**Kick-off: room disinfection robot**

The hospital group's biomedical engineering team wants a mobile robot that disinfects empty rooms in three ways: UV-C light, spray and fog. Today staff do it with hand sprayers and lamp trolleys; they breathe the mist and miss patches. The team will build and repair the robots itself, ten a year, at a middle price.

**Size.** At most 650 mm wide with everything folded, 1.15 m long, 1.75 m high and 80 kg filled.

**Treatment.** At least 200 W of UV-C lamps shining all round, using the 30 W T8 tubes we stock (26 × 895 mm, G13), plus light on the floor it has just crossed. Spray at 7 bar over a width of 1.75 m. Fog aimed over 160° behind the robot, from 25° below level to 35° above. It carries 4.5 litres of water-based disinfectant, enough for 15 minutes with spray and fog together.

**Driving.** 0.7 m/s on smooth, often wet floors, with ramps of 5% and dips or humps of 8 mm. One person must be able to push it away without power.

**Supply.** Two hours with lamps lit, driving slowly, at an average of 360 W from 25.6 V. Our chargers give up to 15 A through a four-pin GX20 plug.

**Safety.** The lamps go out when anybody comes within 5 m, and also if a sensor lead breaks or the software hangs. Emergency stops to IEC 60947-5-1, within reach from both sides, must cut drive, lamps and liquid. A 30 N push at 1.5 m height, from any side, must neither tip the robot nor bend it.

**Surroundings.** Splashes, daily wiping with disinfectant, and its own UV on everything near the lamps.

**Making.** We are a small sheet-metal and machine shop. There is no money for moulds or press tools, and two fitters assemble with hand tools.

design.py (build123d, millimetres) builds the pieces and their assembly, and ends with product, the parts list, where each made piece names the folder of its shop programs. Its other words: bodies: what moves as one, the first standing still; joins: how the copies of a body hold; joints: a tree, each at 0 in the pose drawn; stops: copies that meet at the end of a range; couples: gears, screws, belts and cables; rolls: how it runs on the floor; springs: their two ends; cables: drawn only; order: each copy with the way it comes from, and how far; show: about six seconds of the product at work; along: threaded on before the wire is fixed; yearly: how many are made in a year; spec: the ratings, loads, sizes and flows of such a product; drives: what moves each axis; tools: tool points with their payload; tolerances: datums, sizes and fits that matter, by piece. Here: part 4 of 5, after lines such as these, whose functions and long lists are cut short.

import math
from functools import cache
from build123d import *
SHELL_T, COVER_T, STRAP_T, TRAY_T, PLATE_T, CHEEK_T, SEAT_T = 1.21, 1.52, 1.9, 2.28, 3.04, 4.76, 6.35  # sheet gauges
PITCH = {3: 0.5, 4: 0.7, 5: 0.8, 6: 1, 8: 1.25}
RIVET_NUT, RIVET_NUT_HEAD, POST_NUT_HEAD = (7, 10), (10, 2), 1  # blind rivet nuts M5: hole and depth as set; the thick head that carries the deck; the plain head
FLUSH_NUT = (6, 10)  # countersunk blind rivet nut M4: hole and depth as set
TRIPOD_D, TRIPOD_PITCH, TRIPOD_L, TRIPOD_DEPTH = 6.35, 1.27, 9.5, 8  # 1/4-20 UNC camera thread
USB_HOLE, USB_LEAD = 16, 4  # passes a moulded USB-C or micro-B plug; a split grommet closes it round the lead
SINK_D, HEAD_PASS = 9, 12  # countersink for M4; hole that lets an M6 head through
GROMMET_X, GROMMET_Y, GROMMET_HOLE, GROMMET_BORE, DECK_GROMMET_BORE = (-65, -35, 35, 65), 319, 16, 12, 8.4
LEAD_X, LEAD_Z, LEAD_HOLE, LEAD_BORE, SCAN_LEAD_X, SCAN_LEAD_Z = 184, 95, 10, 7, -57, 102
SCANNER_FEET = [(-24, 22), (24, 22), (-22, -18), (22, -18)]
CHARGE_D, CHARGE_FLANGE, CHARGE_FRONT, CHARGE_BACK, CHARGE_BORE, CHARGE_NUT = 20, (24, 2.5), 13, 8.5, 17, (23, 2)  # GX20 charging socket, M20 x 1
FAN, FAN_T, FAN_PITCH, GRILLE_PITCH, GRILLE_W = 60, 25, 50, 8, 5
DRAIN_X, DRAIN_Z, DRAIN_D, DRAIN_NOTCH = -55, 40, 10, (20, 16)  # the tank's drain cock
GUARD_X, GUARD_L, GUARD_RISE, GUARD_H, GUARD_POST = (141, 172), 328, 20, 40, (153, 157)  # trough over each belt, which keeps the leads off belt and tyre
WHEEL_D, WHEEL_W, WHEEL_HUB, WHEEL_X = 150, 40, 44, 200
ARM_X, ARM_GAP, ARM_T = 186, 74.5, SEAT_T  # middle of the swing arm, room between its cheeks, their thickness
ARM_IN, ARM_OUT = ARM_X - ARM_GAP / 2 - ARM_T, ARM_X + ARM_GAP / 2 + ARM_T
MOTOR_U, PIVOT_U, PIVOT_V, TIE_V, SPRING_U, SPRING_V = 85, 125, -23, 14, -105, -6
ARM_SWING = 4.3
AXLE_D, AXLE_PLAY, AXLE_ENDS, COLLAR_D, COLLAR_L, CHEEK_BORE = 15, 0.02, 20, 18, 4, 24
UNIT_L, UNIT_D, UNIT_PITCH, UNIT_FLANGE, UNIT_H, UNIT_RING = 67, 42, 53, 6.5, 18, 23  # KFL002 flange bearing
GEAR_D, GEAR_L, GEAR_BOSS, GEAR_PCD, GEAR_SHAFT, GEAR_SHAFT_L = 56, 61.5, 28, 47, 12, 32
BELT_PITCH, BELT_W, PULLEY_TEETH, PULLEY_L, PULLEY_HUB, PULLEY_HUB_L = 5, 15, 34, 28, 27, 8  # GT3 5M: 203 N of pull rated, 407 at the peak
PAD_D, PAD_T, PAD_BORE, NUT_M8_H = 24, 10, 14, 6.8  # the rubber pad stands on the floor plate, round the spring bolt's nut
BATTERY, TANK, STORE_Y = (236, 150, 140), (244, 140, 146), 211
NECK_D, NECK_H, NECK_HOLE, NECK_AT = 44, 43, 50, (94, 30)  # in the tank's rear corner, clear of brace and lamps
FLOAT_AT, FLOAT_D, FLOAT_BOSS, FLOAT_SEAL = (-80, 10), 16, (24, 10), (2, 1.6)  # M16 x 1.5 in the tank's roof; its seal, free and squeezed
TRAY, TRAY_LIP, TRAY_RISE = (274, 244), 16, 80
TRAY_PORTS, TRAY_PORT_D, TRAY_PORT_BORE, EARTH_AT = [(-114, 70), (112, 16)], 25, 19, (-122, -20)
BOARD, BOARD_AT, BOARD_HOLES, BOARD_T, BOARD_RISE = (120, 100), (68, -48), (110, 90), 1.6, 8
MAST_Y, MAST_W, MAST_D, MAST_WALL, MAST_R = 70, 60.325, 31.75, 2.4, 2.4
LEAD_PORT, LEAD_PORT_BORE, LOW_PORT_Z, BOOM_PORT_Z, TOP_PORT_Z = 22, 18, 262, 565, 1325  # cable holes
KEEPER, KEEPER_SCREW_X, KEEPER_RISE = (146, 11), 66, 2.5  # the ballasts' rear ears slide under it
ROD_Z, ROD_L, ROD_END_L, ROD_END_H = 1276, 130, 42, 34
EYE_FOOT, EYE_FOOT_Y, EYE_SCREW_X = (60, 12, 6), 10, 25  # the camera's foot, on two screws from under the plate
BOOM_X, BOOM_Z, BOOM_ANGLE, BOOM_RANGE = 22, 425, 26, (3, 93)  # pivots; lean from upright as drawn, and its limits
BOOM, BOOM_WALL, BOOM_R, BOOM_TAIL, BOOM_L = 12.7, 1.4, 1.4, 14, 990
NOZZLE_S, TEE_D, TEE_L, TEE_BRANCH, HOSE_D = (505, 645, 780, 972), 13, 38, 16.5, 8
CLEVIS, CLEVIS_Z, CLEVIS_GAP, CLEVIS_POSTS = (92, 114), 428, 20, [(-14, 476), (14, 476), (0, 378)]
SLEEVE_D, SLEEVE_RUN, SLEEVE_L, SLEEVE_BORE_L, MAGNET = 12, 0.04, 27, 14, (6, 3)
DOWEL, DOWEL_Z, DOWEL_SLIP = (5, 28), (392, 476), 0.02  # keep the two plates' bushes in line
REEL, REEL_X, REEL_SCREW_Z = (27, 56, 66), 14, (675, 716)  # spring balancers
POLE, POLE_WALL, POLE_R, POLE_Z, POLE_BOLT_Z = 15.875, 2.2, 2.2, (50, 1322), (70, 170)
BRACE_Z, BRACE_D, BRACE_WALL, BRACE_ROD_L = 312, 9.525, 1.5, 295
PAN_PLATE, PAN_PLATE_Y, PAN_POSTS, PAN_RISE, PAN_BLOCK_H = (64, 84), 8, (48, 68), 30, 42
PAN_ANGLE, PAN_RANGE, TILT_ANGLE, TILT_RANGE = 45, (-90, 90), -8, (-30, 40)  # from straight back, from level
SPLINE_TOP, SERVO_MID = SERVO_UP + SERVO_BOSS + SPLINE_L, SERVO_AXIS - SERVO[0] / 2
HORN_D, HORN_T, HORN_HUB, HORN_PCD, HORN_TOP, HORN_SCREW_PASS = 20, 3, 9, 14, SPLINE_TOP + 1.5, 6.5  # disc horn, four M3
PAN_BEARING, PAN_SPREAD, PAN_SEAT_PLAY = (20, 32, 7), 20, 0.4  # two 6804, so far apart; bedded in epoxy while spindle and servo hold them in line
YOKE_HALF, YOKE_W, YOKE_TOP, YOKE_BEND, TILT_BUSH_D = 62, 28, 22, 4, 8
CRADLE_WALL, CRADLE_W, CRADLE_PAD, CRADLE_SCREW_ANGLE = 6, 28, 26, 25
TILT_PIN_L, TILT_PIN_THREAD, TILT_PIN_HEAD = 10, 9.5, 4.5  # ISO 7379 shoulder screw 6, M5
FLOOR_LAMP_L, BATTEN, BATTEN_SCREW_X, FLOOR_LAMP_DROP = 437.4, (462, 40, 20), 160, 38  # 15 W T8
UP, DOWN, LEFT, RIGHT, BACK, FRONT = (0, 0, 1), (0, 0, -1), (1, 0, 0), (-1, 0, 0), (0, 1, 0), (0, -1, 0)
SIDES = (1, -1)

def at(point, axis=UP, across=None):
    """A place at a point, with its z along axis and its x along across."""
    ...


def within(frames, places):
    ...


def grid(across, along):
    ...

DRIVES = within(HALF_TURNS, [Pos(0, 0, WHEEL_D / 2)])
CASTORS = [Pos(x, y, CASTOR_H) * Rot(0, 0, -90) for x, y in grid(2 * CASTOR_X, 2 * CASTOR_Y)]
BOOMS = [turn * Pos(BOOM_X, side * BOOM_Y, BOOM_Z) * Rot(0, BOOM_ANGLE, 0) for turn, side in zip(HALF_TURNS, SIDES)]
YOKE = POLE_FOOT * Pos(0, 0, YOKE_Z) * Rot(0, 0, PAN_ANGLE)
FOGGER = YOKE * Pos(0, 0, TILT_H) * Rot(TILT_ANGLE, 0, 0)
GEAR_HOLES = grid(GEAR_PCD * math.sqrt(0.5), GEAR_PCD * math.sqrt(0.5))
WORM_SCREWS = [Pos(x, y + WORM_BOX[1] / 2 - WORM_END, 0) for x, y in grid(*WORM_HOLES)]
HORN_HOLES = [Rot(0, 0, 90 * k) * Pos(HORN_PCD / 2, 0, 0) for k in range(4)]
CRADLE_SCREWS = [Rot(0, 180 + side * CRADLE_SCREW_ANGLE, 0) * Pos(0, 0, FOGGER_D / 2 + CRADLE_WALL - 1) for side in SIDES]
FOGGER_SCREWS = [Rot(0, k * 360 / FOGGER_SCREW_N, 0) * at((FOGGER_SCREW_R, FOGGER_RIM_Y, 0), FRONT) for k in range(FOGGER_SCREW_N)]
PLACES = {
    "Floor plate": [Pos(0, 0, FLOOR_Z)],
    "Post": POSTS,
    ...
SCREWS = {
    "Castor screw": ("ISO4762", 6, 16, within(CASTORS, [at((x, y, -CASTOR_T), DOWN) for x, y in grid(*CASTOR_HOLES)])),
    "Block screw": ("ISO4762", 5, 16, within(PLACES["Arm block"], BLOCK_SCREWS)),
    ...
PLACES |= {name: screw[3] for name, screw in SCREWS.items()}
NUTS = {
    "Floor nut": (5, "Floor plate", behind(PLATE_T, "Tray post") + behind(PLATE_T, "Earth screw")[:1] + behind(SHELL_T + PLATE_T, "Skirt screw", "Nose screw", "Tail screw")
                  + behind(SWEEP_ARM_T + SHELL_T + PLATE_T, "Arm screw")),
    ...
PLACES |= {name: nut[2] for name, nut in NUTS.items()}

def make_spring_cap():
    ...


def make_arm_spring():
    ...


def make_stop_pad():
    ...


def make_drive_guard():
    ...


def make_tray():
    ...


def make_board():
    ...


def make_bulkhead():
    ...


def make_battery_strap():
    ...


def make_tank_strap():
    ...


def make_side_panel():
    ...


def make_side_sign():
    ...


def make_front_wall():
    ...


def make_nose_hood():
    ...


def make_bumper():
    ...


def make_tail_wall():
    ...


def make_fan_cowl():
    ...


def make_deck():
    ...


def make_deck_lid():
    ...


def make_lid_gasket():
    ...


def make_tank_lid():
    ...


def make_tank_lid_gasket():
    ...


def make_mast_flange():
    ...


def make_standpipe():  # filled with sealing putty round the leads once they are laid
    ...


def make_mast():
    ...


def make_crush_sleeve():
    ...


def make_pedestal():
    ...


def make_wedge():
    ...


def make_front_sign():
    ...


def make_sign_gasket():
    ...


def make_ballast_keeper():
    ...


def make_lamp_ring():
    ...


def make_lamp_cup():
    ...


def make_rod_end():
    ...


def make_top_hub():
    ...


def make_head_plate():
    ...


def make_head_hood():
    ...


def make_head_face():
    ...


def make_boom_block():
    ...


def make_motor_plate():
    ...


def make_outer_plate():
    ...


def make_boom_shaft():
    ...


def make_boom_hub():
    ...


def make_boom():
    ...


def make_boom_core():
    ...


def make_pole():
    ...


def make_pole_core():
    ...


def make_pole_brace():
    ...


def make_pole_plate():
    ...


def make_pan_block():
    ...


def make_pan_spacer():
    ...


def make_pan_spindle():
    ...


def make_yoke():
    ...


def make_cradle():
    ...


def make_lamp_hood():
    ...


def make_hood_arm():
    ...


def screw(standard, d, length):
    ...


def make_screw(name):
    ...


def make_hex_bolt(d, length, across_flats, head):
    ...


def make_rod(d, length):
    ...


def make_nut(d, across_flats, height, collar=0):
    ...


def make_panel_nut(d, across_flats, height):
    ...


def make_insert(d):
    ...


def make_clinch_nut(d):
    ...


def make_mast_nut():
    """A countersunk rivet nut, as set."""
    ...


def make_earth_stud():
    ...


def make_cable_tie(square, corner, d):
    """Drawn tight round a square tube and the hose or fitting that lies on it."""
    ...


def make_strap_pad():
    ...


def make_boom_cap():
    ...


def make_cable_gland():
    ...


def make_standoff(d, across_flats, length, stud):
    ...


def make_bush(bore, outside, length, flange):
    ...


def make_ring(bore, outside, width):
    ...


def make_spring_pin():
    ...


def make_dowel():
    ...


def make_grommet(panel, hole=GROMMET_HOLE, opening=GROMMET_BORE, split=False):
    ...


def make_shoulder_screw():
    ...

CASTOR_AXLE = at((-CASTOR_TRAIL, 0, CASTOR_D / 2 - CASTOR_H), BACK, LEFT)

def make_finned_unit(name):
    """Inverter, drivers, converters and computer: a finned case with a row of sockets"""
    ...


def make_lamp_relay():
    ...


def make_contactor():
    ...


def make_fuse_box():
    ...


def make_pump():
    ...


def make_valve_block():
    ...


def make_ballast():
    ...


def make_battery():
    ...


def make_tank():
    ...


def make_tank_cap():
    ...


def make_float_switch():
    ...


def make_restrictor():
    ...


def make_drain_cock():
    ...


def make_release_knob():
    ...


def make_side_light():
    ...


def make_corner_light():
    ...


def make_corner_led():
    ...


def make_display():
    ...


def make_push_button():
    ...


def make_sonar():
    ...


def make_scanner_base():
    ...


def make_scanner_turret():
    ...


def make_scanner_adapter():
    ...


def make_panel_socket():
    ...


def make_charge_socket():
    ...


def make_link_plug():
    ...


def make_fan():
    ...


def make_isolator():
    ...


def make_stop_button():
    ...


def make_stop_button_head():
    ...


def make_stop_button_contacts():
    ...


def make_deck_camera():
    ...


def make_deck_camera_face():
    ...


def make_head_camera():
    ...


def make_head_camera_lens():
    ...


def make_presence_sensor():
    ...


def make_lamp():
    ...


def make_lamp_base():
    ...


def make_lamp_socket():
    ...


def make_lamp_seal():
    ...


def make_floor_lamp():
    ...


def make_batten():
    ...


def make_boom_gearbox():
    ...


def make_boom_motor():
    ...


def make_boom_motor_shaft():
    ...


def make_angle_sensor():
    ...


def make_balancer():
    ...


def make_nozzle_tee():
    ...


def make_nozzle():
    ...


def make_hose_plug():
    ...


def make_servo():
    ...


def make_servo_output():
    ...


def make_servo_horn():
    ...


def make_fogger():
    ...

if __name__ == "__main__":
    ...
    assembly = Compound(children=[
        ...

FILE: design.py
        *[place * make_hex_bolt(8, 120, 13, 5.3) for place in PLACES["Spring bolt"]],  # Spring bolt
        *[place * make_nut(8, 13, NUT_M8_H) for place in PLACES["Spring bolt nut"]],  # Spring bolt nut
        *[place * make_stop_pad() for place in PLACES["Stop pad"]],  # Stop pad
        *[place * make_arm_spring() for place in PLACES["Arm spring"]],  # Arm spring
        *[place * make_spring_cap() for place in PLACES["Spring cap"]],  # Spring cap
        *[place * make_nut(8, 13, NUT_M8_H, 2.4) for place in PLACES["Preload nut"]],  # Preload nut
        *[place * make_standoff(4, 7, GUARD_RISE, 4) for place in PLACES["Guard post"]],  # Guard post
        *[place * make_drive_guard() for place in PLACES["Drive guard"]],  # Drive guard
        PLACES["Inverter"][0] * make_finned_unit("Inverter"),  # Inverter-1
        PLACES["Computer"][0] * make_finned_unit("Computer"),  # Computer-1
        PLACES["Wheel driver"][0] * make_finned_unit("Wheel driver"),  # Wheel driver-1
        PLACES["Boom driver"][0] * make_finned_unit("Boom driver"),  # Boom driver-1
        PLACES["Logic converter"][0] * make_finned_unit("Logic converter"),  # Logic converter-1
        PLACES["Servo converter"][0] * make_finned_unit("Servo converter"),  # Servo converter-1
        PLACES["Contactor"][0] * make_contactor(),  # Contactor-1
        PLACES["Lamp relay"][0] * make_lamp_relay(),  # Lamp relay-1
        PLACES["Fuse box"][0] * make_fuse_box(),  # Fuse box-1
        PLACES["Pump"][0] * make_pump(),  # Pump-1
        PLACES["Valve block"][0] * make_valve_block(),  # Valve block-1
        PLACES["Restrictor"][0] * make_restrictor(),  # Restrictor-1
        *[place * make_standoff(5, 8, TRAY_RISE, 6) for place in PLACES["Tray post"]],  # Tray post
        PLACES["Tray"][0] * make_tray(),  # Tray-1
        *[place * make_grommet(TRAY_T, TRAY_PORT_D, TRAY_PORT_BORE) for place in PLACES["Tray grommet"]],  # Tray grommet
        *[place * make_standoff(3, 5.5, BOARD_RISE, 4) for place in PLACES["Board post"]],  # Board post
        PLACES["Controller board"][0] * make_board(),  # Controller board-1
        PLACES["Bulkhead"][0] * make_bulkhead(),  # Bulkhead-1
        PLACES["Battery"][0] * make_battery(),  # Battery-1
        *[place * make_battery_strap() for place in PLACES["Battery strap"]],  # Battery strap
        PLACES["Tank"][0] * make_tank(),  # Tank-1
        PLACES["Tank cap"][0] * make_tank_cap(),  # Tank cap-1
        PLACES["Float switch"][0] * make_float_switch(),  # Float switch-1
        PLACES["Float seal"][0] * make_ring(FLOAT_D, FLOAT_BOSS[0] - 1, FLOAT_SEAL[0]),  # Float seal-1
        *[place * make_tank_strap() for place in PLACES["Tank strap"]],  # Tank strap
        *[place * make_strap_pad() for place in PLACES["Strap pad"]],  # Strap pad
        *[place * make_side_panel() for place in PLACES["Side panel"]],  # Side panel
        *[place * make_side_light() for place in PLACES["Side light"]],  # Side light
        *[place * make_side_sign() for place in PLACES["Side sign"]],  # Side sign
        PLACES["Front wall"][0] * make_front_wall(),  # Front wall-1
        PLACES["Nose hood"][0] * make_nose_hood(),  # Nose hood-1
        PLACES["Bumper"][0] * make_bumper(),  # Bumper-1
        PLACES["Wall grommet"][0] * make_grommet(SHELL_T, LEAD_HOLE, LEAD_BORE),  # Wall grommet-1
        PLACES["Scanner grommet"][0] * make_grommet(SHELL_T, USB_HOLE, USB_LEAD, split=True),  # Scanner grommet-1
        PLACES["Display"][0] * make_display(),  # Display-1
        *[place * make_push_button() for place in PLACES["Push button"]],  # Push button
        *[place * make_panel_nut(16, 18, 3) for place in PLACES["Push button nut"]],  # Push button nut
        *[place * make_sonar() for place in PLACES["Sonar"]],  # Sonar
        *[place * make_corner_light() for place in PLACES["Corner light"]],  # Corner light
        *[place * make_corner_led() for place in PLACES["Corner LED"]],  # Corner LED
        PLACES["Scanner base"][0] * make_scanner_base(),  # Scanner base-1
        PLACES["Scanner turret"][0] * make_scanner_turret(),  # Scanner turret-1
        PLACES["Scanner adapter"][0] * make_scanner_adapter(),  # Scanner adapter-1
        PLACES["Panel socket"][0] * make_panel_socket(),  # Panel socket-1
        PLACES["Socket nut"][0] * make_nut(16, 18, 2),  # Socket nut-1
        PLACES["Charge socket"][0] * make_charge_socket(),  # Charge socket-1
        PLACES["Charge socket nut"][0] * make_nut(CHARGE_D, *CHARGE_NUT),  # Charge socket nut-1
        PLACES["Link plug"][0] * make_link_plug(),  # Link plug-1
        PLACES["Tail wall"][0] * make_tail_wall(),  # Tail wall-1
        PLACES["Fan cowl"][0] * make_fan_cowl(),  # Fan cowl-1
        PLACES["Fan"][0] * make_fan(),  # Fan-1
        PLACES["Isolator"][0] * make_isolator(),  # Isolator-1
        PLACES["Isolator nut"][0] * make_nut(22, 27, 4),  # Isolator nut-1
        *[place * make_release_knob() for place in PLACES["Release knob"]],  # Release knob
        *[place * make_panel_nut(12, 17, 4) for place in PLACES["Release nut"]],  # Release nut
        PLACES["Drain cock"][0] * make_drain_cock(),  # Drain cock-1
        PLACES["Drain nut"][0] * make_panel_nut(DRAIN_D, 13, 3),  # Drain nut-1
        PLACES["Deck"][0] * make_deck(),  # Deck-1
        *[place * make_deck_lid() for place in PLACES["Deck lid"]],  # Deck lid
        *[place * make_lid_gasket() for place in PLACES["Lid gasket"]],  # Lid gasket
        PLACES["Tank lid"][0] * make_tank_lid(),  # Tank lid-1
        PLACES["Tank lid gasket"][0] * make_tank_lid_gasket(),  # Tank lid gasket-1
        PLACES["Neck grommet"][0] * make_grommet(COVER_T, NECK_HOLE, NECK_D),  # Neck grommet-1
        PLACES["Camera screw"][0] * screw("ISO7380", TRIPOD_D, TRIPOD_L),  # Camera screw-1
        *[place * make_stop_button() for place in PLACES["Stop button"]],  # Stop button
        *[place * make_stop_button_head() for place in PLACES["Stop button head"]],  # Stop button head
        *[place * make_stop_button_contacts() for place in PLACES["Stop button contacts"]],  # Stop button contacts
        PLACES["Deck camera"][0] * make_deck_camera(),  # Deck camera-1
        PLACES["Deck camera face"][0] * make_deck_camera_face(),  # Deck camera face-1
        *[place * make_grommet(PLATE_T, GROMMET_HOLE, DECK_GROMMET_BORE) for place in PLACES["Deck grommet"]],  # Deck grommet
        PLACES["Camera grommet"][0] * make_grommet(PLATE_T, USB_HOLE, USB_LEAD, split=True),  # Camera grommet-1
        *[place * make_cable_gland() for place in PLACES["Cable gland"]],  # Cable gland
        *[place * make_panel_nut(12, 17, 4) for place in PLACES["Gland nut"]],  # Gland nut
        PLACES["Mast flange"][0] * make_mast_flange(),  # Mast flange-1
        PLACES["Standpipe"][0] * make_standpipe(),  # Standpipe-1
        PLACES["Mast"][0] * make_mast(),  # Mast-1
        *[place * make_grommet(MAST_WALL, LEAD_PORT, LEAD_PORT_BORE) for place in PLACES["Mast grommet"]],  # Mast grommet
        *[place * make_crush_sleeve() for place in PLACES["Crush sleeve"]],  # Crush sleeve
        *[place * make_mast_nut() for place in PLACES["Mast nut"]],  # Mast nut
        *[place * make_ballast() for place in PLACES["Ballast"]],  # Ballast
        *[place * make_ring(4.3, 9, KEEPER_RISE) for place in PLACES["Keeper spacer"]],  # Keeper spacer
        PLACES["Ballast keeper"][0] * make_ballast_keeper(),  # Ballast keeper-1
        PLACES["Pedestal"][0] * make_pedestal(),  # Pedestal-1
        PLACES["Wedge"][0] * make_wedge(),  # Wedge-1
        *[place * make_grommet(COVER_T) for place in PLACES["Pedestal grommet"]],  # Pedestal grommet
        *[place * make_grommet(COVER_T, HEAD_PASS, 0) for place in PLACES["Pedestal plug"]],  # Pedestal plug
        PLACES["Sign gasket"][0] * make_sign_gasket(),  # Sign gasket-1
        PLACES["Front sign"][0] * make_front_sign(),  # Front sign-1
        *[place * make_earth_stud() for place in PLACES["Earth stud"]],  # Earth stud
        *[place * make_nut(4, 7, 3.2) for place in PLACES["Earth stud nut"]],  # Earth stud nut
        PLACES["Lamp ring"][0] * make_lamp_ring(),  # Lamp ring-1
        *[place * make_lamp_cup() for place in PLACES["Lamp cup"]],  # Lamp cup
        *[place * make_lamp_socket() for place in PLACES["Lamp socket"]],  # Lamp socket
        *[place * make_lamp_seal() for place in PLACES["Lamp seal"]],  # Lamp seal
        *[place * make_lamp_base() for place in PLACES["Lamp base"]],  # Lamp base
        *[place * make_lamp() for place in PLACES["Lamp"]],  # Lamp
        *[place * make_insert(4) for place in PLACES["Cup insert"]],  # Cup insert
        PLACES["Top hub"][0] * make_top_hub(),  # Top hub-1
        *[place * make_insert(6) for place in PLACES["Hub insert"]],  # Hub insert
        *[place * make_rod(6, ROD_L) for place in PLACES["Lamp rod"]],  # Lamp rod
        *[place * make_nut(6, 10, 5.2) for place in PLACES["Rod nut"]],  # Rod nut
        *[place * make_rod_end() for place in PLACES["Rod end"]],  # Rod end
        *[place * make_insert(6) for place in PLACES["Rod end insert"]],  # Rod end insert
        *[place * make_presence_sensor() for place in PLACES["Presence sensor"]],  # Presence sensor
        *[place * make_insert(4) for place in PLACES["Head insert"]],  # Head insert
        PLACES["Head plate"][0] * make_head_plate(),  # Head plate-1
        PLACES["Head hood"][0] * make_head_hood(),  # Head hood-1
        PLACES["Head grommet"][0] * make_grommet(PLATE_T, USB_HOLE, USB_LEAD, split=True),  # Head grommet-1
        PLACES["Hood grommet"][0] * make_grommet(COVER_T, USB_HOLE, USB_LEAD, split=True),  # Hood grommet-1
        PLACES["Head face"][0] * make_head_face(),  # Head face-1
        PLACES["Head camera"][0] * make_head_camera(),  # Head camera-1
        PLACES["Head camera lens"][0] * make_head_camera_lens(),  # Head camera lens-1
        PLACES["Boom block"][0] * make_boom_block(),  # Boom block-1
        PLACES["Motor plate"][0] * make_motor_plate(),  # Motor plate-1
        PLACES["Outer plate"][0] * make_outer_plate(),  # Outer plate-1
        *[place * make_standoff(4, 7, CLEVIS_GAP, 4) for place in PLACES["Clevis post"]],  # Clevis post
        *[place * make_dowel() for place in PLACES["Clevis dowel"]],  # Clevis dowel
        *[place * make_bush(SLEEVE_D, SLEEVE_D + 2, 4, 20) for place in PLACES["Boom bush"]],  # Boom bush
        *[place * make_boom_gearbox() for place in PLACES["Boom gearbox"]],  # Boom gearbox
        *[place * make_boom_motor() for place in PLACES["Boom motor"]],  # Boom motor
        *[place * make_boom_motor_shaft() for place in PLACES["Boom motor shaft"]],  # Boom motor shaft
        *[place * make_boom_shaft() for place in PLACES["Boom shaft"]],  # Boom shaft
        *[place * make_ring(0, *MAGNET) for place in PLACES["Boom magnet"]],  # Boom magnet
        *[place * make_angle_sensor() for place in PLACES["Angle sensor"]],  # Angle sensor
        *[place * make_boom_hub() for place in PLACES["Boom hub"]],  # Boom hub
        *[place * make_spring_pin() for place in PLACES["Hub pin"]],  # Hub pin
        *[place * make_boom() for place in PLACES["Boom"]],  # Boom
        *[place * make_boom_core() for place in PLACES["Boom core"]],  # Boom core
        *[place * make_boom_cap() for place in PLACES["Boom cap"]],  # Boom cap
        *[place * make_cable_tie(BOOM, BOOM_R, TEE_D) for place in PLACES["Tee tie"]],  # Tee tie
        *[place * make_cable_tie(BOOM, BOOM_R, HOSE_D) for place in PLACES["Boom tie"]],  # Boom tie
        *[place * make_nozzle_tee() for place in PLACES["Nozzle tee"]],  # Nozzle tee
        *[place * make_nozzle() for place in PLACES["Nozzle"]],  # Nozzle
        *[place * make_hose_plug() for place in PLACES["Hose plug"]],  # Hose plug
        *[place * make_balancer() for place in PLACES["Balancer"]],  # Balancer
        PLACES["Pole"][0] * make_pole(),  # Pole-1
        PLACES["Pole core"][0] * make_pole_core(),  # Pole core-1
        PLACES["Pole plate"][0] * make_pole_plate(),  # Pole plate-1
        *[place * make_cable_tie(POLE, POLE_R, HOSE_D) for place in PLACES["Pole tie"]],  # Pole tie
        PLACES["Pole brace"][0] * make_pole_brace(),  # Pole brace-1
        PLACES["Brace rod"][0] * make_rod(4, BRACE_ROD_L),  # Brace rod-1
        PLACES["Brace nut"][0] * make_nut(4, 7, 3.2, 1.8),  # Brace nut-1
        *[place * make_standoff(4, 7, PAN_RISE, 6) for place in PLACES["Pan post"]],  # Pan post
        PLACES["Pan block"][0] * make_pan_block(),  # Pan block-1
        *[place * make_insert(3) for place in PLACES["Servo insert"]],  # Servo insert
        *[place * make_servo() for place in PLACES["Servo"]],  # Servo
        *[place * make_servo_output() for place in PLACES["Servo output"]],  # Servo output
        *[place * make_servo_horn() for place in PLACES["Servo horn"]],  # Servo horn
        *[place * make_ring(24, *PAN_BEARING[1:]) for place in PLACES["Pan bearing outer"]],  # Pan bearing outer
        *[place * make_ring(PAN_BEARING[0], 23.8, PAN_BEARING[2]) for place in PLACES["Pan bearing inner"]],  # Pan bearing inner
        PLACES["Pan spacer"][0] * make_pan_spacer(),  # Pan spacer-1
        PLACES["Pan spindle"][0] * make_pan_spindle(),  # Pan spindle-1
        PLACES["Yoke"][0] * make_yoke(),  # Yoke-1
        PLACES["Tilt bush"][0] * make_bush(6, TILT_BUSH_D, 4, 12),  # Tilt bush-1
        PLACES["Tilt pin"][0] * make_shoulder_screw(),  # Tilt pin-1
        PLACES["Tilt insert"][0] * make_insert(5),  # Tilt insert-1
        PLACES["Cradle"][0] * make_cradle(),  # Cradle-1
        PLACES["Fogger"][0] * make_fogger(),  # Fogger-1
        *[place * screw("ISO7380", 3, 6) for place in PLACES["Fogger screw"]],  # Fogger screw
        PLACES["Lamp hood"][0] * make_lamp_hood(),  # Lamp hood-1
        *[place * make_hood_arm() for place in PLACES["Hood arm"]],  # Hood arm
        PLACES["Batten"][0] * make_batten(),  # Batten-1
        PLACES["Floor lamp"][0] * make_floor_lamp(),  # Floor lamp-1
        *[place * make_screw("Castor screw") for place in PLACES["Castor screw"]],  # Castor screw
        *[place * make_screw("Block screw") for place in PLACES["Block screw"]],  # Block screw
        *[place * make_screw("Bearing screw") for place in PLACES["Bearing screw"]],  # Bearing screw
        *[place * make_screw("Ring set screw") for place in PLACES["Ring set screw"]],  # Ring set screw
        *[place * make_hex_bolt(*SCREWS["Gearbox screw"][1:3], 8, 3.5) for place in PLACES["Gearbox screw"]],  # Gearbox screw
        *[place * make_screw("Axle pulley screw") for place in PLACES["Axle pulley screw"]],  # Axle pulley screw
        *[place * make_screw("Motor pulley screw") for place in PLACES["Motor pulley screw"]],  # Motor pulley screw
        *[place * make_screw("Inverter screw") for place in PLACES["Inverter screw"]],  # Inverter screw
        *[place * make_screw("Guard screw") for place in PLACES["Guard screw"]],  # Guard screw
        *[place * make_screw("Earth screw") for place in PLACES["Earth screw"]],  # Earth screw
        *[place * make_screw("Tray unit screw") for place in PLACES["Tray unit screw"]],  # Tray unit screw
        *[place * make_screw("Bridge unit screw") for place in PLACES["Bridge unit screw"]],  # Bridge unit screw
        *[place * make_screw("Board screw") for place in PLACES["Board screw"]],  # Board screw
        *[place * make_screw("Tray screw") for place in PLACES["Tray screw"]],  # Tray screw
        *[place * make_screw("Bulkhead screw") for place in PLACES["Bulkhead screw"]],  # Bulkhead screw
        *[place * make_screw("Strap screw") for place in PLACES["Strap screw"]],  # Strap screw
        *[place * make_screw("Seat screw") for place in PLACES["Seat screw"]],  # Seat screw
        *[place * make_screw("Skirt screw") for place in PLACES["Skirt screw"]],  # Skirt screw
        *[place * make_screw("Corner screw") for place in PLACES["Corner screw"]],  # Corner screw
        *[place * make_screw("Nose screw") for place in PLACES["Nose screw"]],  # Nose screw
        *[place * make_screw("Tail screw") for place in PLACES["Tail screw"]],  # Tail screw
        *[place * make_screw("Scanner screw") for place in PLACES["Scanner screw"]],  # Scanner screw
        *[place * make_screw("Fan screw") for place in PLACES["Fan screw"]],  # Fan screw
        *[place * make_screw("Lid screw") for place in PLACES["Lid screw"]],  # Lid screw
        *[place * make_screw("Tank lid screw") for place in PLACES["Tank lid screw"]],  # Tank lid screw
        *[place * make_screw("Deck screw") for place in PLACES["Deck screw"]],  # Deck screw
        *[place * make_screw("Wall screw") for place in PLACES["Wall screw"]],  # Wall screw
        *[place * make_screw("Mast bolt") for place in PLACES["Mast bolt"]],  # Mast bolt
        *[place * make_screw("Ballast screw") for place in PLACES["Ballast screw"]],  # Ballast screw
        *[place * make_screw("Keeper screw") for place in PLACES["Keeper screw"]],  # Keeper screw
        *[place * make_screw("Pedestal screw") for place in PLACES["Pedestal screw"]],  # Pedestal screw
        *[place * make_screw("Sign screw") for place in PLACES["Sign screw"]],  # Sign screw
        *[place * make_screw("Ring screw") for place in PLACES["Ring screw"]],  # Ring screw
        *[place * make_screw("Cup screw") for place in PLACES["Cup screw"]],  # Cup screw
        *[place * make_screw("Hub screw") for place in PLACES["Hub screw"]],  # Hub screw
        *[place * make_screw("Head screw") for place in PLACES["Head screw"]],  # Head screw
        *[place * make_screw("Head camera screw") for place in PLACES["Head camera screw"]],  # Head camera screw
        *[place * make_screw("Worm screw") for place in PLACES["Worm screw"]],  # Worm screw
        *[place * make_screw("Clevis screw") for place in PLACES["Clevis screw"]],  # Clevis screw
        *[place * make_screw("Clevis bolt") for place in PLACES["Clevis bolt"]],  # Clevis bolt
        *[place * make_screw("Sensor screw") for place in PLACES["Sensor screw"]],  # Sensor screw
        *[place * make_screw("Boom screw") for place in PLACES["Boom screw"]],  # Boom screw
        *[place * make_screw("Balancer screw") for place in PLACES["Balancer screw"]],  # Balancer screw
        *[place * make_screw("Pole bolt") for place in PLACES["Pole bolt"]],  # Pole bolt
        *[place * make_screw("Pan screw") for place in PLACES["Pan screw"]],  # Pan screw
        *[place * make_screw("Pan servo screw") for place in PLACES["Pan servo screw"]],  # Pan servo screw
        *[place * make_screw("Tilt servo screw") for place in PLACES["Tilt servo screw"]],  # Tilt servo screw
        *[place * make_screw("Horn screw") for place in PLACES["Horn screw"]],  # Horn screw
        *[place * make_screw("Yoke screw") for place in PLACES["Yoke screw"]],  # Yoke screw
        *[place * make_screw("Tilt horn screw") for place in PLACES["Tilt horn screw"]],  # Tilt horn screw
        *[place * make_screw("Cradle screw") for place in PLACES["Cradle screw"]],  # Cradle screw
        *[place * make_screw("Arm screw") for place in PLACES["Arm screw"]],  # Arm screw
        *[place * make_screw("Hood screw") for place in PLACES["Hood screw"]],  # Hood screw
        *[place * make_screw("Batten screw") for place in PLACES["Batten screw"]],  # Batten screw
        *[place * make_clinch_nut(5) for place in PLACES["Floor nut"]],  # Floor nut
        *[place * make_clinch_nut(4) for place in PLACES["Bay nut"]],  # Bay nut
        *[place * make_clinch_nut(4) for place in PLACES["Bridge nut"]],  # Bridge nut
        *[place * make_clinch_nut(4) for place in PLACES["Tray nut"]],  # Tray nut
        *[place * make_clinch_nut(3) for place in PLACES["Board nut"]],  # Board nut
        *[place * make_clinch_nut(5) for place in PLACES["Wall nut"]],  # Wall nut
        *[place * make_clinch_nut(4) for place in PLACES["Deck nut"]],  # Deck nut
        *[place * make_clinch_nut(3) for place in PLACES["Sign nut"]],  # Sign nut
        *[place * make_clinch_nut(4) for place in PLACES["Pan nut"]],  # Pan nut
        *[place * make_clinch_nut(4) for place in PLACES["Hood nut"]],  # Hood nut
    ])


# ---------------------------------------------------------------- the product

def xyz(place, *shift):
    return [round(v, 3) for v in (place * Pos(*shift or (0, 0, 0))).position]


def way(place, direction=UP):
    """Where a direction of a place points."""
    return [round(v, 4) for v in (place * Pos(*direction)).position - place.position]


def copies(*names):
    return [f"{name}-{k + 1}" for name in names for k in range(len(PLACES[name]))]


def share(k, of, *names):
    """The k-th of so many equal shares of each piece's copies."""
    return [copy for name in names for copy in copies(name)[k * len(PLACES[name]) // of:(k + 1) * len(PLACES[name]) // of]]


def place_of(copy):
    name, number = copy.rsplit("-", 1)
    return PLACES[name][int(number) - 1]


# Pieces
ORANGE, NAVY, MAST_BLUE, PRINT_BLUE, RED = "#f04e14", "#2c5578", "#3f74a3", "#1f4fb0", "#b8322a"
STEEL, SHEET, AL_SHEET, AL_BAR = "mild steel S235", "steel DC01", "aluminium 5052-H32", "aluminium 6061-T6"
FRAME_PIECES = ("Floor plate", "Post", "Side rail", "Rear rail", "Rear post", "Castor bridge", "Pivot bracket", "Stop bar")
SEAT_PIECES = ("Seat rail", "Seat end", "Mast seat")
MADE = [
    (STEEL, "dark grey paint", FRAME_PIECES + SEAT_PIECES),
    ("structural steel S355", "dark grey paint", ("Hood arm",)),
    (STEEL, "zinc steel", ("Arm cheek", "Battery strap", "Tank strap")),
    (STEEL, f"{MAST_BLUE} paint", ("Motor plate", "Outer plate")),
    (STEEL, f"{RED} paint", ("Pole", "Pole plate")),
    (SHEET, f"{ORANGE} paint", ("Side panel", "Front wall", "Nose hood", "Bumper", "Tail wall", "Fan cowl")),
    (SHEET, f"{NAVY} paint", ("Pedestal", "Wedge")),
    (SHEET, "#1c3566 paint", ("Lamp hood",)),
    (SHEET, "zinc steel", ("Seat shim",)),
    (AL_SHEET, f"{NAVY} paint", ("Deck", "Deck lid", "Tank lid")),
    (AL_SHEET, "aluminium", ("Tray", "Bulkhead", "Drive guard", "Ballast keeper")),
    (AL_SHEET, "#e0431f paint", ("Head plate", "Head hood")),
    (AL_SHEET, f"{RED} paint", ("Yoke",)),
    (AL_BAR, f"{MAST_BLUE} paint", ("Mast", "Mast flange", "Standpipe", "Boom block")),
    (AL_BAR, f"{RED} paint", ("Boom", "Boom hub")),
    (AL_BAR, "aluminium", ("Arm block", "Pole brace", "Pan spindle", "Pan spacer", "Pole core", "Boom core")),
    ("stainless steel 303", "stainless steel", ("Axle", "Pivot pin", "Boom shaft")),
    ("stainless steel 304", "stainless steel", ("Crush sleeve", "Arm spring")),
    ("foam", "black rubber", ("Lid gasket", "Tank lid gasket", "Sign gasket")),
    ("acetal (POM)", "white plastic", ("Spring cap",)),
    ("rubber NBR", "black rubber", ("Stop pad",)),
    ("acrylic", "white plastic", ("Side sign", "Front sign")),
    ("acrylic", "black plastic", ("Head face",)),
    ("PETG", f"{PRINT_BLUE} paint", ("Lamp ring",)),
    ("PA12", f"{PRINT_BLUE} paint", ("Rod end", "Pan block")),  # the paint keeps the UV off
    ("PA12", f"{MAST_BLUE} paint", ("Top hub",)),
    ("PA12", f"{RED} paint", ("Lamp cup",)),
    ("PA12", "black plastic", ("Cradle",)),
    ("FR4", "green plastic", ("Controller board",)),
]
STANDARD = {
    "Pin clip": "DIN6799 8", "Spring bolt": "ISO4017 M8x120", "Spring bolt nut": "ISO4032 M8", "Preload nut": "ISO7040 M8",
    "Castor nut": "ISO7040 M6", "Earth stud": "STUD M4x10", "Earth stud nut": "ISO4032 M4", "Cup insert": "INSERT M4x6", "Head insert": "INSERT M4x6", "Hub insert": "INSERT M6x10",
    "Rod end insert": "INSERT M6x10", "Servo insert": "INSERT M3x5", "Tilt insert": "INSERT M5x7", "Lamp rod": f"ROD M6x{ROD_L}", "Rod nut": "ISO4032 M6",
    "Brace rod": f"ROD M4x{BRACE_ROD_L}", "Brace nut": "ISO10511 M4", "Clevis dowel": "ISO2338 {}x{}".format(*DOWEL), "Pan bearing outer": "BEARING 6804", "Pan bearing inner": "BEARING 6804",
    **{name: f"{standard} M{d}x{length}" for name, (standard, d, length, _) in SCREWS.items()},
    **{name: f"CLINCH M{d}" for name, (d, _, _) in NUTS.items()},
}
BLACK, WHITE, GREY, ZINC, BRASS, ALU, CHROME, RUBBER = "black plastic", "white plastic", "grey plastic", "zinc steel", "brass", "aluminium", "chrome", "black rubber"
BOUGHT = {  # what is sold: its pieces, with finish and grams
    "swivel castor 75 mm, polyurethane tread, for M6 screws, 60 kg": {"Castor plate": (ZINC, 120), "Castor fork": (ZINC, 160), "Castor wheel": (GREY, 110)},
    "flanged bush, PTFE composite, 10 x 12 x 7": {"Arm bush": ("bronze", 3)},
    "flanged bush, PTFE composite, 12 x 14 x 4": {"Boom bush": ("bronze", 2)},
    "flanged bush, PTFE composite, 6 x 8 x 4": {"Tilt bush": ("bronze", 1)},
    "oval flanged ball bearing unit KFL002, sealed, shaft 15": {"Bearing housing": ("zinc", 65), "Bearing ring": ("steel", 30)},
    "parallel key DIN 6885 A 5 x 5 x 63": {"Axle key": ("steel", 12)},
    "parallel key DIN 6885 A 4 x 4 x 20": {"Motor key": ("steel", 2.4)},
    "slotted spring pin ISO 8752 3 x 24, heavy duty, 6.32 kN": {"Hub pin": ("steel", 0.8)},
    "drive wheel 150 x 40, polyurethane on aluminium, keyed bore 15": {"Drive wheel": (RUBBER, 850)},
    "timing pulley GT3 5M, 34 teeth, keyed bore 15": {"Axle pulley": (ALU, 115)},
    "timing pulley GT3 5M, 34 teeth, keyed bore 12": {"Motor pulley": (ALU, 120)},
    "timing belt GT3 340-5M-15": {"Belt": (RUBBER, 21)},
    "planetary gear motor 24 V 80 W, 30:1, 100 rpm, keyed shaft, with encoder and spring brake with hand release": {"Wheel gearbox": ("steel", 700), "Wheel motor": ("black paint", 1000), "Wheel motor shaft": ("steel", 34)},
    "worm gear motor 24 V 15 W, 2.5 rpm, 8 N m, self-locking, cross-drilled shaft": {"Boom gearbox": ("zinc", 170), "Boom motor": ("steel", 190), "Boom motor shaft": ("steel", 15)},
    "digital servo 7.4 V 4 A, steel gears, 270 deg, 3.2 N m, with disc horn": {"Servo": (BLACK, 62), "Servo output": ("steel", 3), "Servo horn": (ALU, 3)},
    "sine inverter 24 V to 230 V, 400 W, with overload and residual-current cut-out": {"Inverter": (ALU, 1100)},
    "fanless computer 12 V 15 W with wireless link": {"Computer": (ALU, 380)},
    "dual motor driver 24 V 2 x 15 A with brake outputs": {"Wheel driver": (ALU, 150)},
    "dual motor driver 24 V 2 x 3 A": {"Boom driver": (ALU, 45)},
    "DC converter 24 V to 12 V 5 A": {"Logic converter": (ALU, 80)},
    "DC converter 24 V to 7.4 V 8 A": {"Servo converter": (ALU, 80)},
    "DC contactor 50 A, coil 24 V 3 W": {"Contactor": (BLACK, 130)},
    "two-channel safety relay, force-guided contacts in series 230 V 8 A, coils 24 V, feedback contact, IP65": {"Lamp relay": (GREY, 170)},
    "blade fuse box, 10 ways in two banks, with return bar and sealed cover, 32 V 60 A": {"Fuse box": (BLACK, 160)},
    "diaphragm pump 24 V 40 W, 7 bar, 2 l/min, with strainer and relief valve": {"Pump": (BLACK, 550)},
    "solenoid valve block, 3 ways, 24 V 3 x 4 W, stainless steel 316": {"Valve block": ("stainless steel", 420)},
    "potted electronic ballast 230 V for 2 x 30 W T8 lamps, IP67, sealed plugs": {"Ballast": (WHITE, 180)},
    "LiFePO4 battery 25.6 V 30 Ah with protection, thermistor and 40 A fuse": {"Battery": (BLACK, 6800)},
    "HDPE tank 4.5 l with dip tube, drain port, M16 boss and vented cap": {"Tank": (WHITE, 350), "Tank cap": (BLACK, 14)},
    "float switch, polypropylene, M16, with flat seal": {"Float switch": (WHITE, 15), "Float seal": (RUBBER, 0.5)},
    "flow restrictor 0.2 mm, 45 ml/min at 7 bar, for 8 mm push-in fittings": {"Restrictor": (BLACK, 4)},
    "mini ball valve, bulkhead M10 x 1, 8 mm hose, stainless steel 316, with nut": {"Drain cock": ("stainless steel", 35), "Drain nut": ("stainless steel", 2)},
    "locking pull knob M12 with Bowden cable and nut": {"Release knob": (BLACK, 20), "Release nut": (ZINC, 3)},
    "spacer ring 4.3 x 9 x 2.5, aluminium": {"Keeper spacer": (ALU, 0.3)},
    "hexagon standoff, male and female, M5 x 80": {"Tray post": (ZINC, 32)},
    "hexagon standoff, male and female, M3 x 8": {"Board post": (BRASS, 2)},
    "hexagon standoff, male and female, M4 x 20": {"Clevis post": ("stainless steel", 6)},
    "hexagon standoff, male and female, M4 x 20, steel": {"Guard post": (ZINC, 6)},
    "hexagon standoff, male and female, M4 x 30": {"Pan post": ("stainless steel", 9)},
    "LED light bar 24 V 6 W with flat diffuser": {"Side light": (WHITE, 20)},
    "LED module 24 V 1 W": {"Corner light": (BLACK, 5), "Corner LED": (WHITE, 0.05)},
    "touch display 7 inch, 5 V 3 W": {"Display": ("#d5dae3 plastic", 240)},
    "metal push button 16 mm, 24 V 2 A, with nut": {"Push button": (CHROME, 12), "Push button nut": (CHROME, 2)},
    "sealed ultrasonic sensor 5 V, for a 22 mm hole": {"Sonar": (BLACK, 12)},
    "laser scanner 360 deg, 12 m, 5 V 2 W": {"Scanner base": (BLACK, 110), "Scanner turret": (BLACK, 60)},
    "USB adapter of the laser scanner, 5 V": {"Scanner adapter": (BLACK, 15)},
    "panel socket GX16, 7 A a pin, with nut": {"Panel socket": (CHROME, 12), "Socket nut": (CHROME, 1.2)},
    "panel socket GX20, 4 pins, 10 A a pin, with nut": {"Charge socket": (CHROME, 19), "Charge socket nut": (CHROME, 2.4)},
    "angled plug GX16": {"Link plug": (CHROME, 22)},
    "fan 60 x 25, 24 V 2 W": {"Fan": (BLACK, 60)},
    "battery isolator switch 100 A with key and nut": {"Isolator": (BLACK, 90), "Isolator nut": (BLACK, 3)},
    "emergency stop button 22 mm, 40 mm head, 2 break contacts 24 V 6 A": {"Stop button": (CHROME, 35), "Stop button head": ("#d21f1f plastic", 12), "Stop button contacts": (BLACK, 35)},
    "network camera 5 V 4 W": {"Deck camera": (WHITE, 190), "Deck camera face": (BLACK, 10)},
    "camera module 5 V 2 W, USB": {"Head camera": (WHITE, 55), "Head camera lens": (BLACK, 5)},
    "passive infrared presence sensor 5 V, 110 deg lens, sealed, output normally closed": {"Presence sensor": (WHITE, 2)},
    "magnetic angle sensor 5 V, 12 bit, sealed": {"Angle sensor": (BLACK, 10)},
    "disc magnet 6 x 3, NdFeB N35, diametrically magnetised": {"Boom magnet": ("nickel", 0.6)},

    "membrane grommet EPDM for a 16 mm hole, 3 mm panel, closes on 8 mm": {"Deck grommet": (RUBBER, 1)},
    "split grommet EPDM for a 16 mm hole, 3 mm panel, cable 4 mm": {"Camera grommet": (RUBBER, 1.5)},
    "split grommet EPDM for a 16 mm hole, 1.2 mm panel, cable 4 mm": {"Scanner grommet": (RUBBER, 1.5)},
    "blanking grommet EPDM for a 12 mm hole, 1.5 mm panel": {"Pedestal plug": (RUBBER, 1)},
    "rubber grommet EPDM for a 10 mm hole, 1.2 mm panel": {"Wall grommet": (RUBBER, 0.5)},
    "split grommet EPDM for a 16 mm hole, 1.5 mm panel, cable 4 mm": {"Hood grommet": (RUBBER, 1.5)},
    "split grommet EPDM, UV-proof, for a 16 mm hole, 3 mm panel, cable 4 mm": {"Head grommet": (RUBBER, 1.5)},
    "rubber grommet EPDM for a 50 mm hole, 1.5 mm panel": {"Neck grommet": (RUBBER, 6)},
    "blind rivet nut M4, countersunk head, sheet 1.5-3.5, stainless steel": {"Mast nut": ("stainless steel", 1.3)},
    "button head screw 1/4-20 UNC x 3/8 inch": {"Camera screw": ("stainless steel", 3.5)},
    "cable tie 3.6 x 140, black nylon, UV-proof, 180 N": {"Tee tie": (BLACK, 0.4)},
    "cable tie 3.6 x 100, black nylon, UV-proof, 180 N": {"Boom tie": (BLACK, 0.4)},
    "cable tie 3.6 x 200, black nylon, UV-proof, 180 N": {"Pole tie": (BLACK, 0.5)},
    "EPDM foam pad 25 x 15 x 6, self-adhesive": {"Strap pad": (RUBBER, 0.3)},
    "EPDM foam tape 4 x 1.2, self-adhesive": {"Rail seal": (RUBBER, 0.5)},
    "ribbed end plug for square tube 12.7 x 1-1.6": {"Boom cap": (BLACK, 0.8)},
    "rubber grommet EPDM for a 22 mm hole, 2.4 mm panel": {"Mast grommet": (RUBBER, 2)},
    "rubber grommet EPDM for a 25 mm hole, 6.4 mm panel": {"Riser grommet": (RUBBER, 3)},
    "cable gland M12 x 1.5, cable 3.5 to 7 mm, nylon, IP68, with locknut": {"Cable gland": (BLACK, 4), "Gland nut": (BLACK, 1)},
    "blind rivet nut M5, flat head 2 mm thick, sheet 0.5-3, steel": {"Rivet nut": (ZINC, 2.4)},
    "blind rivet nut M5, flat head, sheet 0.5-3, steel": {"Post nut": (ZINC, 2)},
    "rubber grommet EPDM for a 16 mm hole, 1.5 mm panel": {"Pedestal grommet": (RUBBER, 1)},
    "rubber grommet EPDM for a 25 mm hole, 2.3 mm panel": {"Tray grommet": (RUBBER, 3)},
    "UV-C lamp T8 30 W, G13": {"Lamp": ("clear", 125), "Lamp base": (ALU, 5)},
    "waterproof lamp holder G13, 250 V 2 A, IP67, with silicone sleeve and moulded lead": {"Lamp socket": (WHITE, 10), "Lamp seal": (WHITE, 4)},
    "UV-C lamp fitting 230 V with ballast and 15 W T8 lamp": {"Batten": ("white paint", 260), "Floor lamp": ("clear", 70)},
    "spring balancer, 0.5 kg, with 1 m of wire": {"Balancer": (BLACK, 150)},
    "push-in nozzle tee for 8 mm hose": {"Nozzle tee": (BLACK, 8)},
    "anti-drip misting nozzle 0.15 mm, 7 bar": {"Nozzle": (BRASS, 6)},
    "blanking plug for 8 mm push-in fittings": {"Hose plug": (BLACK, 1)},
    "shoulder screw ISO 7379, 6 x 10, M5": {"Tilt pin": ("stainless steel", 5.9)},
    "cold fogger head 24 V 60 W with blower and nozzle": {"Fogger": (BLACK, 617), "Fogger screw": ("stainless steel", 0.5)},
}


def threads(places, d, length, male=False, pitch=None):
    """Threads that run from each place along its -z."""
    return [{"male": male, "d": d, "pitch": pitch or PITCH[d], "from": xyz(place), "to": xyz(place, 0, 0, -length)} for place in places]


def from_below(points, z=0):
    return [at((x, y, z), DOWN) for x, y in points]


def standoff_threads(d, length, stud):
    return threads([Pos()], d, stud, male=True) + threads([Pos(0, 0, length)], d, min(2.5 * d, length - 2))


def pair(x):
    return [(side * x, 0) for side in SIDES]


THREADS = {
    "Mast nut": threads([Pos(0, 0, 5.5 - FLUSH_NUT[1])], 4, 5.5),
    "Camera screw": threads([Pos()], TRIPOD_D, TRIPOD_L, male=True, pitch=TRIPOD_PITCH),
    "Bearing ring": threads([at((0, UNIT_RING / 2, UNIT_H - 2.8), BACK)], 4, 4),
    "Axle pulley": threads([at((-PULLEY_HUB / 2, 0, PULLEY_HUB_L / 2), RIGHT)], 5, (PULLEY_HUB - AXLE_D) / 2),
    "Motor pulley": threads([at((-PULLEY_HUB / 2, 0, PULLEY_HUB_L / 2), RIGHT)], 5, (PULLEY_HUB - GEAR_SHAFT) / 2),
    "Wheel gearbox": threads([Pos(*point) for point in GEAR_HOLES], 5, 10),
    "Boom gearbox": threads(WORM_SCREWS, 4, 7),
    "Servo output": threads([Pos(0, 0, SPLINE_TOP)], 3, 7),
    "Servo horn": threads(within([Pos(0, 0, HORN_TOP)], HORN_HOLES), 3, HORN_T),
    "Rivet nut": threads([Pos(0, 0, 5.5 - RIVET_NUT[1])], 5, 5.5),
    "Post nut": threads([Pos(0, 0, 5.5 - RIVET_NUT[1])], 5, 5.5),
    "Cable gland": threads([Pos()], 12, 8, male=True, pitch=1.5),
    "Gland nut": threads([Pos()], 12, 4, pitch=1.5),
    "Release knob": threads([Pos()], 12, 12, male=True, pitch=1),
    "Release nut": threads([Pos()], 12, 4, pitch=1),
    "Drain cock": threads([Pos()], DRAIN_D, 10, male=True, pitch=1),
    "Drain nut": threads([Pos()], DRAIN_D, 3, pitch=1),
    "Guard post": standoff_threads(4, GUARD_RISE, 4),
    "Tray post": standoff_threads(5, TRAY_RISE, 6),
    "Board post": standoff_threads(3, BOARD_RISE, 4),
    "Clevis post": standoff_threads(4, CLEVIS_GAP, 4),
    "Pan post": standoff_threads(4, PAN_RISE, 6),
    "Tilt pin": threads([Pos()], 5, TILT_PIN_THREAD, male=True),
    "Float switch": threads([Pos()], FLOAT_D, 12, male=True, pitch=1.5),
    "Tank": threads([Pos(*FLOAT_AT, TANK[2])], FLOAT_D, FLOAT_BOSS[1], pitch=1.5) + threads([Pos(*NECK_AT, TANK[2] + NECK_H)], NECK_D, 14, male=True, pitch=4),
    "Tank cap": threads([Pos()], NECK_D, 14, pitch=4),
    "Scanner base": threads(from_below(SCANNER_FEET), 3, 9),
    "Fan": threads(from_below(grid(FAN_PITCH, FAN_PITCH)), 4, 10),
    "Deck camera": threads(from_below([(0, 0)]), TRIPOD_D, TRIPOD_DEPTH, pitch=TRIPOD_PITCH),
    "Head camera": threads(from_below([(side * EYE_SCREW_X, EYE_FOOT_Y) for side in SIDES]), 4, EYE_FOOT[2]),
    "Batten": threads([Pos(*point) for point in pair(BATTEN_SCREW_X)], 4, 9),
    "Balancer": threads([at((0, 0, side * (REEL_SCREW_Z[1] - REEL_SCREW_Z[0]) / 2), FRONT) for side in SIDES], 4, 10),
    "Nozzle tee": threads([at((TEE_BRANCH, 0, 0), LEFT)], 6, 9),
    "Nozzle": threads([Pos()], 6, 7, male=True),
    "Fogger": threads([place * Pos(0, 0, 1 - CRADLE_WALL) for place in CRADLE_SCREWS], 4, 7) + threads(FOGGER_SCREWS, 3, 6),
    "Fogger screw": threads([Pos()], 3, 6, male=True),
    "Push button": threads([Pos()], 16, 12, male=True, pitch=1),
    "Push button nut": threads([Pos()], 16, 3, pitch=1),
    "Panel socket": threads([Pos(0, 0, 11.5)], 16, 11.5, male=True, pitch=1),
    "Socket nut": threads([Pos(0, 0, 2)], 16, 2, pitch=1),
    "Charge socket": threads([Pos(0, 0, CHARGE_FRONT)], CHARGE_D, CHARGE_FRONT, male=True, pitch=1),
    "Charge socket nut": threads([Pos(0, 0, CHARGE_NUT[1])], CHARGE_D, CHARGE_NUT[1], pitch=1),
    "Link plug": threads([Pos(0, 0, 11.5)], 16, 6.5, pitch=1),
    "Isolator": threads([Pos(0, 0, 12)], 22, 12, male=True, pitch=1.5),
    "Isolator nut": threads([Pos(0, 0, 4)], 22, 4, pitch=1.5),
    "Stop button": threads([Pos()], 22, 13, male=True, pitch=1),
    "Stop button contacts": threads([Pos()], 22, 11, pitch=1),
}
GROMMETS = ("Deck grommet", "Wall grommet", "Pedestal grommet", "Tray grommet", "Mast grommet", "Riser grommet", "Head grommet", "Hood grommet", "Neck grommet", "Camera grommet", "Scanner grommet", "Pedestal plug")
BOUGHT_MATERIALS = {"Strap pad": "foam", "Rail seal": "foam", "Lamp seal": "silicone", "Float seal": "rubber EPDM", "Lamp": "glass", "Floor lamp": "glass", "Tank": "HDPE", "Belt": "rubber CR", **dict.fromkeys(GROMMETS, "rubber EPDM")}
PIECES = {name: {"folder": name.lower().replace(" ", "_"), "material": material, "finish": finish} for material, finish, names in MADE for name in names}
PIECES |= {name: {"bought": standard} for name, standard in STANDARD.items()}
PIECES |= {name: {"bought": sold_as, "finish": finish, "grams": grams} for sold_as, parts in BOUGHT.items() for name, (finish, grams) in parts.items()}
for key, table in (("threads", THREADS), ("material", BOUGHT_MATERIALS), ("set", {"Rivet nut": True, "Post nut": True, "Mast nut": True})):
    for name, value in table.items():
        PIECES[name][key] = value

# Bodies and joints
HANDS = ("left", "right")
BODIES = {"frame": []}
JOINTS, STOPS, COUPLES, SPRINGS, MOTORS = [], [], [], [], []
for k, (hand, drive) in enumerate(zip(HANDS, DRIVES)):
    n, across = k + 1, way(drive, LEFT)
    BODIES[f"{hand} arm"] = share(k, 2, "Arm cheek", "Arm block", "Arm bush", "Bearing housing", "Wheel gearbox", "Wheel motor", "Belt", "Block screw", "Bearing screw", "Gearbox screw")
    BODIES[f"{hand} wheel"] = share(k, 2, "Axle", "Axle key", "Drive wheel", "Axle pulley", "Axle pulley screw", "Bearing ring", "Ring set screw")
    BODIES[f"{hand} motor shaft"] = share(k, 2, "Wheel motor shaft", "Motor key", "Motor pulley", "Motor pulley screw")
    JOINTS += [
        {"name": f"{hand} arm", "type": "hinge", "on": "frame", "moves": f"{hand} arm", "at": xyz(drive, ARM_X, PIVOT_U, PIVOT_V), "axis": across, "range": [-ARM_SWING, ARM_SWING]},
        {"name": f"{hand} wheel", "type": "hinge", "on": f"{hand} arm", "moves": f"{hand} wheel", "at": xyz(drive, WHEEL_X, 0, 0), "axis": LEFT},
        {"name": f"{hand} motor shaft", "type": "hinge", "on": f"{hand} arm", "moves": f"{hand} motor shaft", "at": xyz(drive, ARM_IN, MOTOR_U, 0), "axis": LEFT},
    ]
    STOPS += [{"joint": f"{hand} arm", "at": swing, "between": [f"Arm block-{2 * k + 1}", f"{stop}-{n}"]} for swing, stop in ((ARM_SWING, "Stop pad"), (-ARM_SWING, "Spring cap"))]
    COUPLES.append({"follows": f"{hand} motor shaft", "drive": f"{hand} wheel", "between": [f"Motor pulley-{n}", f"Axle pulley-{n}"], "belt": f"Belt-{n}"})
    SPRINGS.append({"copy": f"Arm spring-{n}", "from": [f"{hand} arm", xyz(PLACES["Arm spring"][k])], "to": ["frame", xyz(PLACES["Spring cap"][k])]})
    MOTORS.append({"joint": f"{hand} wheel", "by": [f"Wheel gearbox-{n}", f"Wheel motor shaft-{n}"], "rated": 5.5, "peak": 11, "speed": 600, "brake": True})
for n, castor in enumerate(CASTORS, 1):
    BODIES[f"castor {n}"], BODIES[f"castor wheel {n}"] = [f"Castor fork-{n}"], [f"Castor wheel-{n}"]
    JOINTS += [
        {"name": f"castor swivel {n}", "type": "hinge", "on": "frame", "moves": f"castor {n}", "at": xyz(castor), "axis": UP},
        {"name": f"castor wheel {n}", "type": "hinge", "on": f"castor {n}", "moves": f"castor wheel {n}", "at": xyz(castor * CASTOR_AXLE), "axis": LEFT},
    ]
for k, (hand, boom) in enumerate(zip(HANDS, BOOMS)):
    BODIES[f"{hand} boom"] = share(k, 2, "Boom motor shaft", "Boom shaft", "Boom magnet", "Boom hub", "Hub pin", "Boom", "Boom core", "Boom cap", "Boom screw", "Nozzle tee", "Tee tie", "Boom tie", "Nozzle", "Hose plug")
    JOINTS.append({"name": f"{hand} boom", "type": "hinge", "on": "frame", "moves": f"{hand} boom", "at": xyz(boom), "axis": way(boom, BACK), "range": [limit - BOOM_ANGLE for limit in BOOM_RANGE]})
    MOTORS.append({"joint": f"{hand} boom", "by": [f"Boom gearbox-{k + 1}", f"Boom motor shaft-{k + 1}"], "rated": 8, "peak": 10, "speed": 15})
BODIES["yoke"] = ["Servo output-1", "Servo horn-1", "Horn screw-1", "Servo-2"] + copies("Pan bearing inner", "Pan spindle", "Yoke", "Tilt bush", "Tilt servo screw", "Yoke screw")
BODIES["fogger"] = ["Servo output-2", "Servo horn-2", "Horn screw-2"] + copies("Cradle", "Fogger", "Fogger screw", "Tilt pin", "Tilt insert", "Tilt horn screw", "Cradle screw")
JOINTS += [
    {"name": "fogger pan", "type": "hinge", "on": "frame", "moves": "yoke", "at": xyz(YOKE), "axis": UP, "range": [limit - PAN_ANGLE for limit in PAN_RANGE]},
    {"name": "fogger tilt", "type": "hinge", "on": "yoke", "moves": "fogger", "at": xyz(FOGGER), "axis": way(YOKE, LEFT), "range": [limit - TILT_ANGLE for limit in TILT_RANGE]},
]
# booms and fogger head have no hard stops: the controller keeps their ranges, from the angle sensors and the servos' potentiometers
MOTORS += [{"joint": joint, "by": [f"Servo-{n}", f"Servo output-{n}"], "rated": 1, "peak": 3.2, "speed": 120} for n, joint in enumerate(("fogger pan", "fogger tilt"), 1)]


def each(how, pieces, hosts):
    """Joins of each piece to its host; the pieces are dealt out evenly among the hosts."""
    return [[piece, hosts[k * len(hosts) // len(pieces)], how] for k, piece in enumerate(pieces)]


JOINS = [
    # MIG fillets in the frame and the mast bridge
    *each("weld", copies("Post", "Rear post", "Castor bridge", "Pivot bracket", "Stop bar"), ["Floor plate-1"]), *each("weld", copies("Post"), copies("Side rail")),
    *each("weld", copies("Side rail", "Rear post"), ["Rear rail-1"]),
    *[join for rail in copies("Seat rail") for join in each("weld", copies("Seat end", "Mast seat"), [rail])],
    # TIG seams
    *each("weld", copies("Nose hood", "Bumper"), ["Front wall-1"]), ["Fan cowl-1", "Tail wall-1", "weld"], *each("weld", copies("Mast", "Standpipe"), ["Mast flange-1"]), ["Wedge-1", "Pedestal-1", "weld"],
    ["Pole plate-1", "Pole-1", "weld"], ["Head hood-1", "Head plate-1", "weld"],
    # bushes, bearing and rivet nuts
    *each("press", copies("Arm bush"), copies("Arm cheek")), *each("press", copies("Boom bush"), ["Motor plate-1", "Outer plate-1"]), ["Tilt bush-1", "Yoke-1", "press"],
    *each("press", copies("Pan bearing inner"), ["Pan spindle-1"]), *each("stake", copies("Rivet nut")[:8], copies("Side rail")), *each("stake", copies("Rivet nut")[8:12], ["Rear rail-1"]),
    *each("stake", copies("Rivet nut")[12:], copies("Post")), *each("stake", copies("Mast nut"), ["Mast-1"]), *each("stake", copies("Post nut"), ["Rear post-1"]),
    # pins
    *each("press", copies("Hub pin"), copies("Boom hub")), *each("press", copies("Hub pin"), copies("Boom motor shaft")), *each("press", copies("Clevis dowel"), ["Motor plate-1"]),
    # the knurled inserts are melted in with a hot tip, not pressed cold
    *each("press", share(0, 2, "Cup insert"), ["Lamp ring-1"]), *each("press", share(1, 2, "Cup insert"), copies("Rod end")), *each("press", copies("Rod end insert"), copies("Rod end")),
    *each("press", copies("Hub insert", "Head insert"), ["Top hub-1"]), *each("press", copies("Servo insert"), ["Pan block-1"]), ["Tilt insert-1", "Cradle-1", "press"],
    # clinch nuts and stud, ribbed plugs
    *[join for name, (_, host, _) in NUTS.items() for join in each("press", copies(name), copies(host))], *each("press", copies("Earth stud"), copies("Pedestal", "Deck", "Tail wall")), *each("press", copies("Boom cap"), copies("Boom")),
    *each("press", copies("Hose plug"), [share(k, 2, "Nozzle tee")[-1] for k in range(2)]), ["Restrictor-1", "Valve block-1", "press"],  # the fitting's toothed collet grips each
    # cable ties
    *each("tie", copies("Tee tie"), copies("Nozzle tee")), *each("tie", copies("Tee tie"), copies("Boom")), *each("tie", copies("Boom tie"), copies("Boom")), *each("tie", copies("Pole tie"), ["Pole-1"]),
    # foam tape and adhesive
    *each("glue", copies("Side light"), copies("Side panel")), *each("glue", copies("Side sign"), copies("Side panel")), *each("glue", copies("Strap pad"), copies("Battery strap", "Tank strap")),
    *each("glue", copies("Display", "Corner light"), ["Nose hood-1"]), ["Scanner adapter-1", "Bumper-1", "glue"], ["Head face-1", "Head hood-1", "glue"],
    *each("glue", copies("Lamp socket"), copies("Lamp cup")), *each("glue", copies("Presence sensor"), ["Top hub-1"]), *each("glue", copies("Boom magnet"), copies("Boom shaft")),
    *each("glue", copies("Sonar"), ["Nose hood-1", "Lamp hood-1"]), ["Pan bearing outer-2", "Pan block-1", "glue"], ["Pan spacer-1", "Pan bearing outer-2", "glue"], ["Pan bearing outer-1", "Pan spacer-1", "glue"], *each("glue", copies("Rail seal"), copies("Side rail")),
    *each("glue", copies("Lid gasket", "Tank lid gasket"), ["Deck-1"]), ["Sign gasket-1", "Pedestal-1", "glue"],
    # the LEDs come soldered on their modules
    *each("solder", copies("Corner LED"), copies("Corner light")),
    # clips and grommets
    *each("snap", copies("Pin clip"), copies("Pivot pin")), *each("snap", copies("Deck grommet", "Camera grommet"), ["Deck-1"]), ["Neck grommet-1", "Tank lid-1", "snap"], *each("snap", copies("Tray grommet"), ["Tray-1"]),
    *each("snap", copies("Pedestal grommet", "Pedestal plug"), ["Pedestal-1"]), *each("snap", copies("Wall grommet", "Scanner grommet"), ["Front wall-1"]), *each("snap", copies("Mast grommet"), ["Mast-1"]),
    ["Riser grommet-1", "Mast seat-1", "snap"], ["Head grommet-1", "Head plate-1", "snap"], ["Hood grommet-1", "Head hood-1", "snap"],
    # rubber pads, stretched over their nuts
    *each("press", copies("Stop pad"), copies("Spring bolt nut")),
]


# Order of assembly
def put(source, travel, *items):
    return [{"put": list(items), "from": source, "travel": travel}]


def first(*items):
    return [{"put": list(items)}]


def fit(travel, items, side=UP):
    """Each copy goes in along its own axis; those that come the same way go in one step."""
    ways = {}
    for item in items:
        ways.setdefault(tuple(way(place_of(item), side)), []).append(item)
    return [step for source, alike in ways.items() for step in put(source, travel, *alike)]


def screws(*items):
    """Screws by piece or by copy, driven along their axes."""
    return [step for item in items for step in fit(SCREWS[(item if isinstance(item, str) else item[0]).split("-")[0]][2] + 3, copies(item) if isinstance(item, str) else item)]


def tied(items):
    return [{"put": items, "in_place": "tied"}]


def group(name, steps):
    return [{"group": name, "steps": steps}]


def drive_module(k):
    """One swing arm with its wheel, belt and motor."""
    def mine(name, part=None):
        return share(k, 2, name) if part is None else share(2 * k + part, 4, name)

    def bearing(part):
        return put(way(place_of(mine("Bearing housing")[part])), 25, mine("Bearing housing")[part], mine("Bearing ring")[part]) + screws(mine("Bearing screw", part))

    hand, out, inward = HANDS[k], way(DRIVES[k], LEFT), way(DRIVES[k], RIGHT)
    inner_screws = [screw for screw in mine("Block screw") if way(place_of(screw)) == inward]
    return (
        group(f"{hand} axle", first(*mine("Axle")) + put(UP, 10, *mine("Axle key")) + put(inward, 110, *mine("Drive wheel")) + put(inward, 65, *mine("Axle pulley")) + screws(mine("Axle pulley screw")))
        + group(f"{hand} outer cheek", first(*mine("Arm cheek", 1)) + fit(10, mine("Arm bush", 1)) + bearing(0))
        + group(f"{hand} drive", first(*mine("Arm cheek", 0)) + fit(10, mine("Arm bush", 0)) + bearing(1)
                + put(inward, 40, *mine("Wheel gearbox"), *mine("Wheel motor"), *mine("Wheel motor shaft")) + screws(mine("Gearbox screw"))
                + put(UP, 10, *mine("Motor key")) + put(out, 30, *mine("Motor pulley")) + screws(mine("Motor pulley screw")) + put(out, 30, f"@{hand} axle")
                + [{"put": mine("Belt"), "in_place": "wound"}]  # the endless belt is looped over both pulleys, and the three slide on together
                + put(out, 10, *mine("Arm block")) + screws(inner_screws) + put(out, 30, f"@{hand} outer cheek")
                + screws([screw for screw in mine("Block screw") if screw not in inner_screws], mine("Ring set screw")))
        + put(UP, 200, f"@{hand} drive") + put(out, 105, *mine("Pivot pin")) + put(UP, 15, *mine("Pin clip"))
    )
